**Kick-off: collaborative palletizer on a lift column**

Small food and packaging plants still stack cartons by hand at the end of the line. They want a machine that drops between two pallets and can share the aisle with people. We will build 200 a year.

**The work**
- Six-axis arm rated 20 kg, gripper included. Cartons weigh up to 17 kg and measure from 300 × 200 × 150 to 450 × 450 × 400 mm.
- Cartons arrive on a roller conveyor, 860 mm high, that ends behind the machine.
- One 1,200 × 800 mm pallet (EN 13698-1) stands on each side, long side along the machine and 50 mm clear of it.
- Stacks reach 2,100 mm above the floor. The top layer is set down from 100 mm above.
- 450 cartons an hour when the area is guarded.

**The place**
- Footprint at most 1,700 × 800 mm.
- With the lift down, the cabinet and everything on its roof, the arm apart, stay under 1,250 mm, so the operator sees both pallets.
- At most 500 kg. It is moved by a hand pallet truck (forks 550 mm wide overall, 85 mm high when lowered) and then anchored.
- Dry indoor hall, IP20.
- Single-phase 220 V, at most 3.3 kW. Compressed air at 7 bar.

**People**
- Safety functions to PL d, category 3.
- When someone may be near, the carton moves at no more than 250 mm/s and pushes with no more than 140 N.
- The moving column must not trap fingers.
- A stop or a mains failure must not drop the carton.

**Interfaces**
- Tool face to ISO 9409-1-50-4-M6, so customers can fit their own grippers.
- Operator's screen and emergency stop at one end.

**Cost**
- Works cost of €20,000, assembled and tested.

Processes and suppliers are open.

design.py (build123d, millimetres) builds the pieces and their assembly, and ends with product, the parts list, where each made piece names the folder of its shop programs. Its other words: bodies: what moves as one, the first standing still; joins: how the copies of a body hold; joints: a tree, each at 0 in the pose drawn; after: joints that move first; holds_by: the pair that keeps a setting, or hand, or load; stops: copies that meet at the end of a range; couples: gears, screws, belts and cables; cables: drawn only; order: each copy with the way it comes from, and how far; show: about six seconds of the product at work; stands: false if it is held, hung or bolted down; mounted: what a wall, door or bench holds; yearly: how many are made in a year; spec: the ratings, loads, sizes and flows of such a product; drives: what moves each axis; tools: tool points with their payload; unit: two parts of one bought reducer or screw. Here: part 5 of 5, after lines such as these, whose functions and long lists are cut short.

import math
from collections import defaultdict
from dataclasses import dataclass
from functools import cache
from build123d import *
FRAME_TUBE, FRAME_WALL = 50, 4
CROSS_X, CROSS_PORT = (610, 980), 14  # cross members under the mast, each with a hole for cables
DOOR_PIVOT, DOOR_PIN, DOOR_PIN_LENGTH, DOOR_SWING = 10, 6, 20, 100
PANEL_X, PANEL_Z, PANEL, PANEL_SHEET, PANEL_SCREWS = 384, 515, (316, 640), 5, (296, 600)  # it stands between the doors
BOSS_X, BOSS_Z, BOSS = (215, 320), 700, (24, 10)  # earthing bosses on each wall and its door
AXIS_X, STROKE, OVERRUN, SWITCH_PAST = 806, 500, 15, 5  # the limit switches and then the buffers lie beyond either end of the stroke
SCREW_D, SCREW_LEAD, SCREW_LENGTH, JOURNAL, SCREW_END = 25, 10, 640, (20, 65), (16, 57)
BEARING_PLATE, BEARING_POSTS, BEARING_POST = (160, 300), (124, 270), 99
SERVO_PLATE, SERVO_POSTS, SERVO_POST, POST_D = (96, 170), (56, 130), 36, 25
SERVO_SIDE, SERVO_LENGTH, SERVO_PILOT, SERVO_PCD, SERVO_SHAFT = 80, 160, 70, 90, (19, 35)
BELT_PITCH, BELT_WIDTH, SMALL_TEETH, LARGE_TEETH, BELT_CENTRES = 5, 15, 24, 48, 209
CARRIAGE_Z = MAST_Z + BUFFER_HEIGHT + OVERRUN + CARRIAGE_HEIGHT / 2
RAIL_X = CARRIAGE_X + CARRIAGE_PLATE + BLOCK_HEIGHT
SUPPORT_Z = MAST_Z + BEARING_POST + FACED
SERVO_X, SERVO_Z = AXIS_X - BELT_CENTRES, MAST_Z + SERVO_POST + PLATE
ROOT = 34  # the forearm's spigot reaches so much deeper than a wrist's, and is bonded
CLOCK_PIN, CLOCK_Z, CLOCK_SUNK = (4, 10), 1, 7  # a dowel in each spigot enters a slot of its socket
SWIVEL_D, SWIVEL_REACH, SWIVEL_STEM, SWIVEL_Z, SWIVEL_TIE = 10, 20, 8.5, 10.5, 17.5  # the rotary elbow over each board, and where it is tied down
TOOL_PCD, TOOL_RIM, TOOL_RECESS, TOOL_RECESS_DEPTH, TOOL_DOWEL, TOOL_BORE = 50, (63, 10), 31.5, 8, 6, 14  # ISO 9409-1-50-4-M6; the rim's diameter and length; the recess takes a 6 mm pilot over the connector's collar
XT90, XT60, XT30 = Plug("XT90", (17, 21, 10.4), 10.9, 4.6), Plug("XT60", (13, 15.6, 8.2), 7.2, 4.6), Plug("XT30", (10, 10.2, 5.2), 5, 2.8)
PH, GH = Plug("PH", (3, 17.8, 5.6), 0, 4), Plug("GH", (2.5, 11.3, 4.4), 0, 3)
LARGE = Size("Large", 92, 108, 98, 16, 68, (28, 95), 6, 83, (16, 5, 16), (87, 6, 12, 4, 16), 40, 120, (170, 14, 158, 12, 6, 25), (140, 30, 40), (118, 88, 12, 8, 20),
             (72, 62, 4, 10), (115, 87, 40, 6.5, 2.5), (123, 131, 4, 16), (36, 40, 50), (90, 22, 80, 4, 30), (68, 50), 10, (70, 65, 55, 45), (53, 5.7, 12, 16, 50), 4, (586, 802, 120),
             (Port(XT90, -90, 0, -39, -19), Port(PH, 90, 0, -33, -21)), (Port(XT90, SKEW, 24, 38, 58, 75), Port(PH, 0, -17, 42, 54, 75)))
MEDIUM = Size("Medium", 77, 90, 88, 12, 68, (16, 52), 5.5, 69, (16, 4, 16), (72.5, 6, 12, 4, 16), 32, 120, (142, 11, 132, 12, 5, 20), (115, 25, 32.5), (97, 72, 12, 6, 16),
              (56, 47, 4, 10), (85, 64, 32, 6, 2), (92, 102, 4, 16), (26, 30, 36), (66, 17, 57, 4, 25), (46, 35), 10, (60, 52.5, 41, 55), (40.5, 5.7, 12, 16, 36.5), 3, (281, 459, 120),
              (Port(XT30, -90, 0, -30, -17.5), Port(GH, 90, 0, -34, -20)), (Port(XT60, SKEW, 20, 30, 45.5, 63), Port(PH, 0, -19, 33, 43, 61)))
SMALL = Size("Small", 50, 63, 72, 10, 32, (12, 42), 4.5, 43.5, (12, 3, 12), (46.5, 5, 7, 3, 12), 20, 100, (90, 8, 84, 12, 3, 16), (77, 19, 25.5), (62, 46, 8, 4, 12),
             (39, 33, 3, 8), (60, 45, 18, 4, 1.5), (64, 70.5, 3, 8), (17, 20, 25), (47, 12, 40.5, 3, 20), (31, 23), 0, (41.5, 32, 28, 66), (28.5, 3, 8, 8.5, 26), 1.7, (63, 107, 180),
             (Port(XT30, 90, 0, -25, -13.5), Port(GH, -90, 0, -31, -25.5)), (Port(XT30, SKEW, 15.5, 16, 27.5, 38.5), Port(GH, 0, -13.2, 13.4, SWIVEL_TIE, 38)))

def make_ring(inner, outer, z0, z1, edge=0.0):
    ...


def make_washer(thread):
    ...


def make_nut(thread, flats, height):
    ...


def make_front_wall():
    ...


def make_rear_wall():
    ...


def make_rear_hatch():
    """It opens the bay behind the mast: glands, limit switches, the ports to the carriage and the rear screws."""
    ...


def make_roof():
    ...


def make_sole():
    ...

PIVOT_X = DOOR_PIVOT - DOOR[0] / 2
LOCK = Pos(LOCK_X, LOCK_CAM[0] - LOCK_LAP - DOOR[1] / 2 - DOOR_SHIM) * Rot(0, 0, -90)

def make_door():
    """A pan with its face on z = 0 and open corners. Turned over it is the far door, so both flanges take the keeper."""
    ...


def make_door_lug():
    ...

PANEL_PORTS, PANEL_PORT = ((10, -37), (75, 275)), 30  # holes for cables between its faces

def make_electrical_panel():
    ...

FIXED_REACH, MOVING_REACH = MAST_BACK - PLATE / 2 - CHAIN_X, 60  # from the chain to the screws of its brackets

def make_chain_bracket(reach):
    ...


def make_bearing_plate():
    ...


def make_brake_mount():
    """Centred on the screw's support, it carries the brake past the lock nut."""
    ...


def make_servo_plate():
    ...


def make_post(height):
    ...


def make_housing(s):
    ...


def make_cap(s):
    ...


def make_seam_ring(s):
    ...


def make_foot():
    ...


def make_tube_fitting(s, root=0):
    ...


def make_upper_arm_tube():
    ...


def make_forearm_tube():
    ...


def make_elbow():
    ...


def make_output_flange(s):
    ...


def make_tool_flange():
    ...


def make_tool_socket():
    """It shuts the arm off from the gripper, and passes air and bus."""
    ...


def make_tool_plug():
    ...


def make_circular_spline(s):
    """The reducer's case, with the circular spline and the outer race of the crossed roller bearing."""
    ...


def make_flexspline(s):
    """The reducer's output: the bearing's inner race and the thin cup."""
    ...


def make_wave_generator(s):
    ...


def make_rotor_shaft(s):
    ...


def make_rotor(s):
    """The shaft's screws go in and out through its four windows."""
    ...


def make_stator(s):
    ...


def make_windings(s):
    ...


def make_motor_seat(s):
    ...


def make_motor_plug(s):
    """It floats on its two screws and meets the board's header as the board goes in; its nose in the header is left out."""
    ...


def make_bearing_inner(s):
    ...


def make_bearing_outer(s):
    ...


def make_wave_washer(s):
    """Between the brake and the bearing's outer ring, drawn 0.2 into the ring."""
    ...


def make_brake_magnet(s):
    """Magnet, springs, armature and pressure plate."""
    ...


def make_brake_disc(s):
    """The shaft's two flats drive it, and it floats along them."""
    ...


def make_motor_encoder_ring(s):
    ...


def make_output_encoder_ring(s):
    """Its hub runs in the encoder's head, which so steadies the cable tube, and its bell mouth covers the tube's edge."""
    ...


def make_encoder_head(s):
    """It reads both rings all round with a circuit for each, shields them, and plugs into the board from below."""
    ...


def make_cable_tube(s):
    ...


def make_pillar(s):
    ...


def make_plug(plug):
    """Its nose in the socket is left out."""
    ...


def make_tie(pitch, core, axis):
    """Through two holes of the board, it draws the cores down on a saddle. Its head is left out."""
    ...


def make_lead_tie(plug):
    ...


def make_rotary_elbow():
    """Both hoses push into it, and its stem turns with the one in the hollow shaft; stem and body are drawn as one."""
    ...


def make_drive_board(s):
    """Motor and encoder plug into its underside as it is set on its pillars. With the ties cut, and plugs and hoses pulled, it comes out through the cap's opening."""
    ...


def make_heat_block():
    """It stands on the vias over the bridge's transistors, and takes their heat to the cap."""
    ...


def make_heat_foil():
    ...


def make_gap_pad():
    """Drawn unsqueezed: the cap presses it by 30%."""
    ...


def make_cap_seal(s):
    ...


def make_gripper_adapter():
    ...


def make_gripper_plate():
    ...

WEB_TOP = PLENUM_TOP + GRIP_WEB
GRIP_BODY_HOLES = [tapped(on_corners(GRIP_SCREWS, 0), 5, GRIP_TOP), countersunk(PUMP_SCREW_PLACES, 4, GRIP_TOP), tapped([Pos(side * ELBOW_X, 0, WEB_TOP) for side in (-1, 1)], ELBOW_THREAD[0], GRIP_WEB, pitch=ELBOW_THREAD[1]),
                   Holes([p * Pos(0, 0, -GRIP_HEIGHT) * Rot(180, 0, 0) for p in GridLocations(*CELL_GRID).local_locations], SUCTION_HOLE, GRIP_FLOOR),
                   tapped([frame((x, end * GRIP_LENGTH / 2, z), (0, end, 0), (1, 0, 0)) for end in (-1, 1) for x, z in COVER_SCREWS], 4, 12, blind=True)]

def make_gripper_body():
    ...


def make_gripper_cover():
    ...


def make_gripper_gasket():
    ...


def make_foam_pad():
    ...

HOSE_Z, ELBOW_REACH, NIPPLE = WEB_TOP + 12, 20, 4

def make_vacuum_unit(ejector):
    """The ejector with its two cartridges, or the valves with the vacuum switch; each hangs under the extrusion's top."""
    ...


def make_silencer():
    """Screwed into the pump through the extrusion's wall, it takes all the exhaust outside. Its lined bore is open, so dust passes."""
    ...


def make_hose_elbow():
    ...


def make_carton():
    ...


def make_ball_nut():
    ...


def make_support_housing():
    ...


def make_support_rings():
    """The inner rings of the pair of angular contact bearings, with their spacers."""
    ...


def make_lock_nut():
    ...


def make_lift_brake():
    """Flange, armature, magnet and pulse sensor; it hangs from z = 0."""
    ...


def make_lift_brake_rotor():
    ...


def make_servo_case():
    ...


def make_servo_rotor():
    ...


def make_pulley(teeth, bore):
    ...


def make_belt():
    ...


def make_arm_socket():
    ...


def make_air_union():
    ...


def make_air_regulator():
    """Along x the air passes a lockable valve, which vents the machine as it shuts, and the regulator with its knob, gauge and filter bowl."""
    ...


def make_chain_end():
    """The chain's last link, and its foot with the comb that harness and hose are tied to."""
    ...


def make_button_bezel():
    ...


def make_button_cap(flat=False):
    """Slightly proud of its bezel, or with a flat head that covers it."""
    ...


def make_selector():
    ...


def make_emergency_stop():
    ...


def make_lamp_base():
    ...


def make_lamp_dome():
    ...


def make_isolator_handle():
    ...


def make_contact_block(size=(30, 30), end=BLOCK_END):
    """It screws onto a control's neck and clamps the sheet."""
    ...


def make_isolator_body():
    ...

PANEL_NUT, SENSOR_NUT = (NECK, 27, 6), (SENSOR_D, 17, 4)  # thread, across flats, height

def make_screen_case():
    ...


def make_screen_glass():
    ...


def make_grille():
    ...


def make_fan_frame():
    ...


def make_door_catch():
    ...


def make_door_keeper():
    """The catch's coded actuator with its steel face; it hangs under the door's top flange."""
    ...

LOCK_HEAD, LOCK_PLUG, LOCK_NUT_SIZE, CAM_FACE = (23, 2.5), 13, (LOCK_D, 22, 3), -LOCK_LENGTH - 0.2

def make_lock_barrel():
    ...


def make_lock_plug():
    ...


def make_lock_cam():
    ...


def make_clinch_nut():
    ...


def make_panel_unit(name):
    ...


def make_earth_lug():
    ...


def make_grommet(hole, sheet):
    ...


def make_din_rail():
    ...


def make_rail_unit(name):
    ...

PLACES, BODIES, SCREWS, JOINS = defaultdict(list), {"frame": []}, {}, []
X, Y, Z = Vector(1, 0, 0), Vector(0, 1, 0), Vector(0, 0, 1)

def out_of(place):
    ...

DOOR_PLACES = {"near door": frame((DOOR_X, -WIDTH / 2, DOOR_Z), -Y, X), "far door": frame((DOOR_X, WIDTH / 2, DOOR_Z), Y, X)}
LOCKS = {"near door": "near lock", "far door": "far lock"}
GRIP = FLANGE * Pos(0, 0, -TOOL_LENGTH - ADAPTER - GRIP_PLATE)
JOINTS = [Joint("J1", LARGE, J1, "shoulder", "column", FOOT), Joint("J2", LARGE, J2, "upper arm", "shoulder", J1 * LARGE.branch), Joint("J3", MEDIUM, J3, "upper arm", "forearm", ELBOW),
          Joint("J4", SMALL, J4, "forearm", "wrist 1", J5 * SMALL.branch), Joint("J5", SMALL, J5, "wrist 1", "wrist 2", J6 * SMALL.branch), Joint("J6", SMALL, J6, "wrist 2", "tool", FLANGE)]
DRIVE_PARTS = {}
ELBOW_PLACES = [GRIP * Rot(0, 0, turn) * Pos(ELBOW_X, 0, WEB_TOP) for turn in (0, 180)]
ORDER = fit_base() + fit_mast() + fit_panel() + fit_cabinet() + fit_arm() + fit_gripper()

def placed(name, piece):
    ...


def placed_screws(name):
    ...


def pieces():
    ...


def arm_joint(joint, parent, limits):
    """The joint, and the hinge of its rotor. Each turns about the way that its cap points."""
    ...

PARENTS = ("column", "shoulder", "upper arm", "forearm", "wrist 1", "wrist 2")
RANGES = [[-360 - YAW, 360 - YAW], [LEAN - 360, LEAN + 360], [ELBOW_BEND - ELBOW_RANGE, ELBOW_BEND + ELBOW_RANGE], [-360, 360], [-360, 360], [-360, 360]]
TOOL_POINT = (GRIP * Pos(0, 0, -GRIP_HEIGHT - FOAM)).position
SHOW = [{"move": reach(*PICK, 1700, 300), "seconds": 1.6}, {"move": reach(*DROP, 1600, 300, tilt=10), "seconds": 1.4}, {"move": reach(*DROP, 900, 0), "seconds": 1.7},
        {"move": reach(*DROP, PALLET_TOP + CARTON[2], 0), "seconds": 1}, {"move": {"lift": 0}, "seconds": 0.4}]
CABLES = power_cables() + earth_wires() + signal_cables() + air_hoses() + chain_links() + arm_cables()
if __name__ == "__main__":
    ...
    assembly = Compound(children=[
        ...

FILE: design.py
        *placed("Ball nut", make_ball_nut()),  # Ball nut
        *placed("Bearing plate", make_bearing_plate()),  # Bearing plate
        *placed("Support housing", make_support_housing()),  # Support housing
        *placed("Support rings", make_support_rings()),  # Support rings
        *placed("Lock nut", make_lock_nut()),  # Lock nut
        *placed("Brake mount", make_brake_mount()),  # Brake mount
        *placed("Lift brake", make_lift_brake()),  # Lift brake
        *placed("Lift brake rotor", make_lift_brake_rotor()),  # Lift brake rotor
        *placed("Screw pulley", make_pulley(LARGE_TEETH, SCREW_END[0])),  # Screw pulley
        *placed("Arm socket", make_arm_socket()),  # Arm socket
        *placed("Air union", make_air_union()),  # Air union
        *placed("Foot union", make_air_union()),  # Foot union
        *placed("Fixed chain bracket", make_chain_bracket(-FIXED_REACH)),  # Fixed chain bracket
        *placed("Moving chain bracket", make_chain_bracket(MOVING_REACH)),  # Moving chain bracket
        *placed("Energy chain end", make_chain_end()),  # Energy chain end
        *placed("Air regulator", make_air_regulator()),  # Air regulator
        *placed("Long post", make_post(BEARING_POST)),  # Long post
        *placed("Servo plate", make_servo_plate()),  # Servo plate
        *placed("Servo case", make_servo_case()),  # Servo case
        *placed("Servo rotor", make_servo_rotor()),  # Servo rotor
        *placed("Motor pulley", make_pulley(SMALL_TEETH, SERVO_SHAFT[0])),  # Motor pulley
        *placed("Short post", make_post(SERVO_POST)),  # Short post
        *placed("Belt", make_belt()),  # Belt
        *placed("Electrical panel", make_electrical_panel()),  # Electrical panel
        *placed("Grommet", make_grommet(PANEL_PORT, PANEL_SHEET)),  # Grommet
        *placed("Frame grommet", make_grommet(CROSS_PORT, FRAME_WALL)),  # Frame grommet
        *placed("Mains filter", make_panel_unit("Mains filter")),  # Mains filter
        *placed("Lift drive", make_panel_unit("Lift drive")),  # Lift drive
        *placed("Brake resistor", make_panel_unit("Brake resistor")),  # Brake resistor
        *placed("Arm supply", make_panel_unit("Arm supply")),  # Arm supply
        *placed("Controller", make_panel_unit("Controller")),  # Controller
        *placed("Arm hold-up", make_panel_unit("Arm hold-up")),  # Arm hold-up
        *placed("Control hold-up", make_panel_unit("Control hold-up")),  # Control hold-up
        *placed("DIN rail", make_din_rail()),  # DIN rail
        *placed("Washer M4", make_washer(4)),  # Washer M4
        *placed("Breaker", make_rail_unit("Breaker")),  # Breaker
        *placed("Control supply", make_rail_unit("Control supply")),  # Control supply
        *placed("Arm breaker", make_rail_unit("Arm breaker")),  # Arm breaker
        *placed("Contactor", make_rail_unit("Contactor")),  # Contactor
        *placed("Safety relay", make_rail_unit("Safety relay")),  # Safety relay
        *placed("Terminal row", make_rail_unit("Terminal row")),  # Terminal row
        *placed("Earth lug", make_earth_lug()),  # Earth lug
        *placed("Sole", make_sole()),  # Sole
        *placed("Front wall", make_front_wall()),  # Front wall
        *placed("Rear wall", make_rear_wall()),  # Rear wall
        *placed("Rear hatch", make_rear_hatch()),  # Rear hatch
        *placed("Clinch nut", make_clinch_nut()),  # Clinch nut
        *placed("Roof", make_roof()),  # Roof
        *placed("Door lug", make_door_lug()),  # Door lug
        *placed("Door", make_door()),  # Door
        *placed("Earth boss", make_ring(3, BOSS[0] / 2, 0, BOSS[1])),  # Earth boss
        *placed("Door catch", make_door_catch()),  # Door catch
        *placed("Door keeper", make_door_keeper()),  # Door keeper
        *placed("Lock barrel", make_lock_barrel()),  # Lock barrel
        *placed("Lock plug", make_lock_plug()),  # Lock plug
        *placed("Lock cam", make_lock_cam()),  # Lock cam
        *placed("Barrel nut", make_nut(*LOCK_NUT_SIZE)),  # Barrel nut
        *placed("Washer M6", make_washer(6)),  # Washer M6
        *placed("Door pin", make_ring(DOOR_PIN / 2 - 1.2, DOOR_PIN / 2, 0, DOOR_PIN_LENGTH, 0.4)),  # Door pin
        *placed("Screen case", make_screen_case()),  # Screen case
        *placed("Screen glass", make_screen_glass()),  # Screen glass
        *placed("Selector", make_selector()),  # Selector
        *placed("Contact block", make_contact_block()),  # Contact block
        *placed("Emergency stop", make_emergency_stop()),  # Emergency stop
        *placed("Button bezel", make_button_bezel()),  # Button bezel
        *placed("Red button", make_button_cap()),  # Red button
        *placed("Green button", make_button_cap()),  # Green button
        *placed("Blue button", make_button_cap()),  # Blue button
        *placed("White button", make_button_cap(flat=True)),  # White button
        *placed("Lamp base", make_lamp_base()),  # Lamp base
        *placed("Grey dome", make_lamp_dome()),  # Grey dome
        *placed("Panel nut", make_nut(*PANEL_NUT)),  # Panel nut
        *placed("Green dome", make_lamp_dome()),  # Green dome
        *placed("Isolator handle", make_isolator_handle()),  # Isolator handle
        *placed("Isolator body", make_isolator_body()),  # Isolator body
        *placed("Inlet grille", make_grille()),  # Inlet grille
        *placed("Fan", make_fan_frame()),  # Fan
        *placed("Outlet grille", make_grille()),  # Outlet grille
        *placed("Foot dowel", make_ring(0, 4, 0, 20, 0.5)),  # Foot dowel
        *placed("Foot", make_foot()),  # Foot
        *placed("Elbow", make_elbow()),  # Elbow
        *placed("Large circular spline", make_circular_spline(LARGE)),  # Large circular spline
        *placed("Large flexspline", make_flexspline(LARGE)),  # Large flexspline
        *placed("Large wave generator", make_wave_generator(LARGE)),  # Large wave generator
        *placed("Large rotor shaft", make_rotor_shaft(LARGE)),  # Large rotor shaft
        *placed("Large rotor", make_rotor(LARGE)),  # Large rotor
        *placed("Large motor seat", make_motor_seat(LARGE)),  # Large motor seat
        *placed("Large stator", make_stator(LARGE)),  # Large stator
        *placed("Large windings", make_windings(LARGE)),  # Large windings
        *placed("Large bearing inner", make_bearing_inner(LARGE)),  # Large bearing inner
        *placed("Large bearing outer", make_bearing_outer(LARGE)),  # Large bearing outer
        *placed("Large brake magnet", make_brake_magnet(LARGE)),  # Large brake magnet
        *placed("Large brake disc", make_brake_disc(LARGE)),  # Large brake disc
        *placed("Swing brake magnet", make_brake_magnet(LARGE)),  # Swing brake magnet
        *placed("Swing brake disc", make_brake_disc(LARGE)),  # Swing brake disc
        *placed("Large motor encoder ring", make_motor_encoder_ring(LARGE)),  # Large motor encoder ring
        *placed("Large cable tube", make_cable_tube(LARGE)),  # Large cable tube
        *placed("Large output encoder ring", make_output_encoder_ring(LARGE)),  # Large output encoder ring
        *placed("Large encoder head", make_encoder_head(LARGE)),  # Large encoder head

        *placed("Large wave washer", make_wave_washer(LARGE)),  # Large wave washer
        *placed("Large motor plug", make_motor_plug(LARGE)),  # Large motor plug
        *placed("Large pillar", make_pillar(LARGE)),  # Large pillar
        *placed("Large housing", make_housing(LARGE)),  # Large housing
        *placed("Large drive board", make_drive_board(LARGE)),  # Large drive board
        *placed("Large output flange", make_output_flange(LARGE)),  # Large output flange
        *placed("Large seam ring", make_seam_ring(LARGE)),  # Large seam ring
        *placed("Large tube fitting", make_tube_fitting(LARGE)),  # Large tube fitting
        *placed("Medium tube fitting", make_tube_fitting(MEDIUM)),  # Medium tube fitting
        *placed("Upper arm tube", make_upper_arm_tube()),  # Upper arm tube
        *placed("Medium circular spline", make_circular_spline(MEDIUM)),  # Medium circular spline
        *placed("Medium flexspline", make_flexspline(MEDIUM)),  # Medium flexspline
        *placed("Medium wave generator", make_wave_generator(MEDIUM)),  # Medium wave generator
        *placed("Medium rotor shaft", make_rotor_shaft(MEDIUM)),  # Medium rotor shaft
        *placed("Medium rotor", make_rotor(MEDIUM)),  # Medium rotor
        *placed("Medium motor seat", make_motor_seat(MEDIUM)),  # Medium motor seat
        *placed("Medium stator", make_stator(MEDIUM)),  # Medium stator
        *placed("Medium windings", make_windings(MEDIUM)),  # Medium windings
        *placed("Medium bearing inner", make_bearing_inner(MEDIUM)),  # Medium bearing inner
        *placed("Medium bearing outer", make_bearing_outer(MEDIUM)),  # Medium bearing outer
        *placed("Medium brake magnet", make_brake_magnet(MEDIUM)),  # Medium brake magnet
        *placed("Medium brake disc", make_brake_disc(MEDIUM)),  # Medium brake disc
        *placed("Medium motor encoder ring", make_motor_encoder_ring(MEDIUM)),  # Medium motor encoder ring
        *placed("Medium cable tube", make_cable_tube(MEDIUM)),  # Medium cable tube
        *placed("Medium output encoder ring", make_output_encoder_ring(MEDIUM)),  # Medium output encoder ring
        *placed("Medium encoder head", make_encoder_head(MEDIUM)),  # Medium encoder head
        *placed("Medium wave washer", make_wave_washer(MEDIUM)),  # Medium wave washer
        *placed("Medium motor plug", make_motor_plug(MEDIUM)),  # Medium motor plug
        *placed("Medium pillar", make_pillar(MEDIUM)),  # Medium pillar
        *placed("Medium housing", make_housing(MEDIUM)),  # Medium housing
        *placed("Medium drive board", make_drive_board(MEDIUM)),  # Medium drive board
        *placed("Heat foil", make_heat_foil()),  # Heat foil
        *placed("Heat block", make_heat_block()),  # Heat block
        *placed("Gap pad", make_gap_pad()),  # Gap pad
        *placed("Medium output flange", make_output_flange(MEDIUM)),  # Medium output flange
        *placed("Medium seam ring", make_seam_ring(MEDIUM)),  # Medium seam ring
        *placed("Small tube fitting", make_tube_fitting(SMALL)),  # Small tube fitting
        *placed("Root fitting", make_tube_fitting(SMALL, ROOT)),  # Root fitting
        *placed("Clocking dowel", make_ring(0, CLOCK_PIN[0] / 2, 0, CLOCK_PIN[1], 0.4)),  # Clocking dowel
        *placed("Forearm tube", make_forearm_tube()),  # Forearm tube
        *placed("Small seam ring", make_seam_ring(SMALL)),  # Small seam ring
        *placed("Small circular spline", make_circular_spline(SMALL)),  # Small circular spline
        *placed("Small flexspline", make_flexspline(SMALL)),  # Small flexspline
        *placed("Small wave generator", make_wave_generator(SMALL)),  # Small wave generator
        *placed("Small rotor shaft", make_rotor_shaft(SMALL)),  # Small rotor shaft
        *placed("Small rotor", make_rotor(SMALL)),  # Small rotor
        *placed("Small motor seat", make_motor_seat(SMALL)),  # Small motor seat
        *placed("Small stator", make_stator(SMALL)),  # Small stator
        *placed("Small windings", make_windings(SMALL)),  # Small windings
        *placed("Small bearing inner", make_bearing_inner(SMALL)),  # Small bearing inner
        *placed("Small bearing outer", make_bearing_outer(SMALL)),  # Small bearing outer
        *placed("Small brake magnet", make_brake_magnet(SMALL)),  # Small brake magnet
        *placed("Small brake disc", make_brake_disc(SMALL)),  # Small brake disc
        *placed("Small motor encoder ring", make_motor_encoder_ring(SMALL)),  # Small motor encoder ring
        *placed("Small cable tube", make_cable_tube(SMALL)),  # Small cable tube
        *placed("Small output encoder ring", make_output_encoder_ring(SMALL)),  # Small output encoder ring
        *placed("Small encoder head", make_encoder_head(SMALL)),  # Small encoder head
        *placed("Small wave washer", make_wave_washer(SMALL)),  # Small wave washer
        *placed("Small motor plug", make_motor_plug(SMALL)),  # Small motor plug
        *placed("Small pillar", make_pillar(SMALL)),  # Small pillar
        *placed("Small housing", make_housing(SMALL)),  # Small housing
        *placed("Small drive board", make_drive_board(SMALL)),  # Small drive board
        *placed("Small output flange", make_output_flange(SMALL)),  # Small output flange
        *placed("XT90 plug", make_plug(XT90)),  # XT90 plug
        *placed("XT60 plug", make_plug(XT60)),  # XT60 plug
        *placed("XT30 plug", make_plug(XT30)),  # XT30 plug
        *placed("PH plug", make_plug(PH)),  # PH plug
        *placed("GH plug", make_plug(GH)),  # GH plug
        *placed("XT90 tie", make_lead_tie(XT90)),  # XT90 tie
        *placed("XT60 tie", make_lead_tie(XT60)),  # XT60 tie
        *placed("XT30 tie", make_lead_tie(XT30)),  # XT30 tie
        *placed("PH tie", make_lead_tie(PH)),  # PH tie
        *placed("GH tie", make_lead_tie(GH)),  # GH tie
        *placed("Rotary elbow", make_rotary_elbow()),  # Rotary elbow
        *placed("Elbow tie", make_tie(0, SWIVEL_D, SWIVEL_Z)),  # Elbow tie
        *placed("Tool flange", make_tool_flange()),  # Tool flange
        *placed("Tool socket", make_tool_socket()),  # Tool socket
        *placed("Tool plug", make_tool_plug()),  # Tool plug
        *placed("Large cap", make_cap(LARGE)),  # Large cap
        *placed("Large cap seal", make_cap_seal(LARGE)),  # Large cap seal
        *placed("Medium cap", make_cap(MEDIUM)),  # Medium cap
        *placed("Medium cap seal", make_cap_seal(MEDIUM)),  # Medium cap seal
        *placed("Small cap", make_cap(SMALL)),  # Small cap
        *placed("Small cap seal", make_cap_seal(SMALL)),  # Small cap seal
        *placed("Tool dowel", make_ring(0, TOOL_DOWEL / 2, 0, 20, 0.4)),  # Tool dowel
        *placed("Gripper body", make_gripper_body()),  # Gripper body
        *placed("Gripper adapter", make_gripper_adapter()),  # Gripper adapter
        *placed("Gripper plate", make_gripper_plate()),  # Gripper plate
        *placed("Hose elbow", make_hose_elbow()),  # Hose elbow
        *placed("Vacuum pump", make_vacuum_unit(ejector=True)),  # Vacuum pump
        *placed("Silencer", make_silencer()),  # Silencer
        *placed("Release valve", make_vacuum_unit(ejector=False)),  # Release valve
        *placed("Gripper cover", make_gripper_cover()),  # Gripper cover
        *placed("Gripper gasket", make_gripper_gasket()),  # Gripper gasket
        *placed("Foam pad", make_foam_pad()),  # Foam pad
        *placed("Carton", make_carton()),  # Carton
        *placed_screws("Countersunk screw M3x12"),  # Countersunk screw M3x12
        *placed_screws("Countersunk screw M4x8"),  # Countersunk screw M4x8
        *placed_screws("Countersunk screw M4x12"),  # Countersunk screw M4x12
        *placed_screws("Countersunk screw M4x16"),  # Countersunk screw M4x16
        *placed_screws("Countersunk screw M4x20"),  # Countersunk screw M4x20
        *placed_screws("Countersunk screw M5x14"),  # Countersunk screw M5x14
        *placed_screws("Countersunk screw M5x16"),  # Countersunk screw M5x16
        *placed_screws("Countersunk screw M6x25"),  # Countersunk screw M6x25
        *placed_screws("Set screw M4x6"),  # Set screw M4x6
        *placed_screws("Cap screw M3x6"),  # Cap screw M3x6
        *placed_screws("Cap screw M3x8"),  # Cap screw M3x8
        *placed_screws("Cap screw M3x12"),  # Cap screw M3x12
        *placed_screws("Cap screw M3x16"),  # Cap screw M3x16
        *placed_screws("Cap screw M3x20"),  # Cap screw M3x20
        *placed_screws("Cap screw M4x8"),  # Cap screw M4x8
        *placed_screws("Cap screw M4x10"),  # Cap screw M4x10
        *placed_screws("Cap screw M4x12"),  # Cap screw M4x12
        *placed_screws("Cap screw M4x16"),  # Cap screw M4x16
        *placed_screws("Cap screw M4x25"),  # Cap screw M4x25
        *placed_screws("Cap screw M4x30"),  # Cap screw M4x30
        *placed_screws("Cap screw M5x12"),  # Cap screw M5x12
        *placed_screws("Cap screw M5x20"),  # Cap screw M5x20
        *placed_screws("Cap screw M5x40"),  # Cap screw M5x40
        *placed_screws("Cap screw M6x10"),  # Cap screw M6x10
        *placed_screws("Cap screw M6x16"),  # Cap screw M6x16
        *placed_screws("Cap screw M6x20"),  # Cap screw M6x20
        *placed_screws("Cap screw M6x25"),  # Cap screw M6x25
        *placed_screws("Cap screw M8x20"),  # Cap screw M8x20
        *placed_screws("Cap screw M8x35"),  # Cap screw M8x35
        *placed_screws("Cap screw M10x25"),  # Cap screw M10x25
        *placed_screws("Cap screw M10x60"),  # Cap screw M10x60
        *placed_screws("Cap screw M10x120"),  # Cap screw M10x120
        *placed_screws("Cap screw M12x40"),  # Cap screw M12x40
        *placed_screws("Button screw M3x6"),  # Button screw M3x6
        *placed_screws("Button screw M3x10"),  # Button screw M3x10
        *placed_screws("Button screw M4x6"),  # Button screw M4x6
        *placed_screws("Button screw M4x8"),  # Button screw M4x8
        *placed_screws("Button screw M6x12"),  # Button screw M6x12
    ])

product = {
    "name": "Collaborative palletizer on a lift column",
    "yearly": 200,
    "pieces": pieces(),
    "bodies": BODIES,
    "joins": JOINS,
    "joints": [{"name": "lift", "type": "slide", "on": "frame", "moves": "column", "at": [RAIL_X, 0, CARRIAGE_Z], "axis": [0, 0, 1], "range": [-OVERRUN, STROKE + OVERRUN]},
               {"name": "lift screw", "type": "hinge", "on": "frame", "moves": "lift screw", "at": [AXIS_X, 0, SUPPORT_Z], "axis": [0, 0, 1]},
               {"name": "lift motor", "type": "hinge", "on": "frame", "moves": "lift motor", "at": [SERVO_X, 0, SERVO_Z], "axis": [0, 0, 1]},
               *[hinge for joint, parent, limits in zip(JOINTS, PARENTS, RANGES) for hinge in arm_joint(joint, parent, limits)],
               *[{"name": name, "type": "hinge", "on": "frame", "moves": name, "at": list((door * Pos(PIVOT_X, 0, -DOOR_PIVOT)).position), "axis": list(X.cross(out_of(door))), "range": [0, DOOR_SWING],
                  "holds_by": [f"Door catch-{k}", f"Door keeper-{k}"], "after": {LOCKS[name]: 90}} for k, (name, door) in enumerate(DOOR_PLACES.items(), 1)],
               *[{"name": LOCKS[name], "type": "hinge", "on": name, "moves": LOCKS[name], "at": list((door * LOCK).position), "axis": list(out_of(door)), "range": [0, 90],
                  "holds_by": [f"Lock barrel-{k}", f"Lock plug-{k}"]} for k, (name, door) in enumerate(DOOR_PLACES.items(), 1)]],
    "stops": [{"joint": "lift", "at": -OVERRUN, "between": ["Carriage plate-1", "Buffer-1"]}, {"joint": "lift", "at": STROKE + OVERRUN, "between": ["Carriage plate-1", "Buffer-3"]}],
    "couples": [{"follows": "lift screw", "drive": "lift", "ratio": -360 / SCREW_LEAD, "between": ["Ball screw-1", "Ball nut-1"], "unit": True},
                {"follows": "lift motor", "drive": "lift screw", "between": ["Motor pulley-1", "Screw pulley-1"], "belt": "Belt-1"},
                *[{"follows": f"{joint.name} rotor", "drive": joint.name, "ratio": joint.size.ratio * (-1 if joint.body == parent else 1),
                   "between": DRIVE_PARTS[joint.name]["wave generator"] + DRIVE_PARTS[joint.name]["flexspline"], "unit": True} for joint, parent in zip(JOINTS, PARENTS)]],
    # Lift: 2.4 N m x 2 x 2 pi x 0.9 / 10 mm
    "drives": [{"joint": "lift", "by": ["Servo case-1", "Servo rotor-1"], "rated": 2700, "peak": 8000, "speed": 200, "brake": True},
               *[{"joint": joint.name, "by": DRIVE_PARTS[joint.name]["stator"] + DRIVE_PARTS[joint.name]["rotor"], **dict(zip(("rated", "peak", "speed"), joint.size.rating)), "brake": True} for joint in JOINTS]],
    "tools": [{"on": "Foam pad-1", "at": list(TOOL_POINT), "payload_kg": 17}],  # of the arm's 20 kg, 3 are allowed for the gripper
    "cables": CABLES,
    "order": ORDER,
    "show": SHOW,
    "stands": False,
    "mounted": [f"Floor bracket-{k}" for k in range(1, 5)],  # anchored to the floor
    "spec": {"grams": 430000, "volts": 220, "watts": 3300, "ip": 20,
             "flows": [{"of": "air", "bar": 0.7, "in": list((GRIP * GRIP_BODY_HOLES[3].places[0] * Pos(0, 0, -1)).position), "out": list((ELBOW_PLACES[0] * Pos(0, 10, HOSE_Z - WEB_TOP)).position), "bore": 1}]},  # through a cell's restrictor; the pressure is a vacuum
}
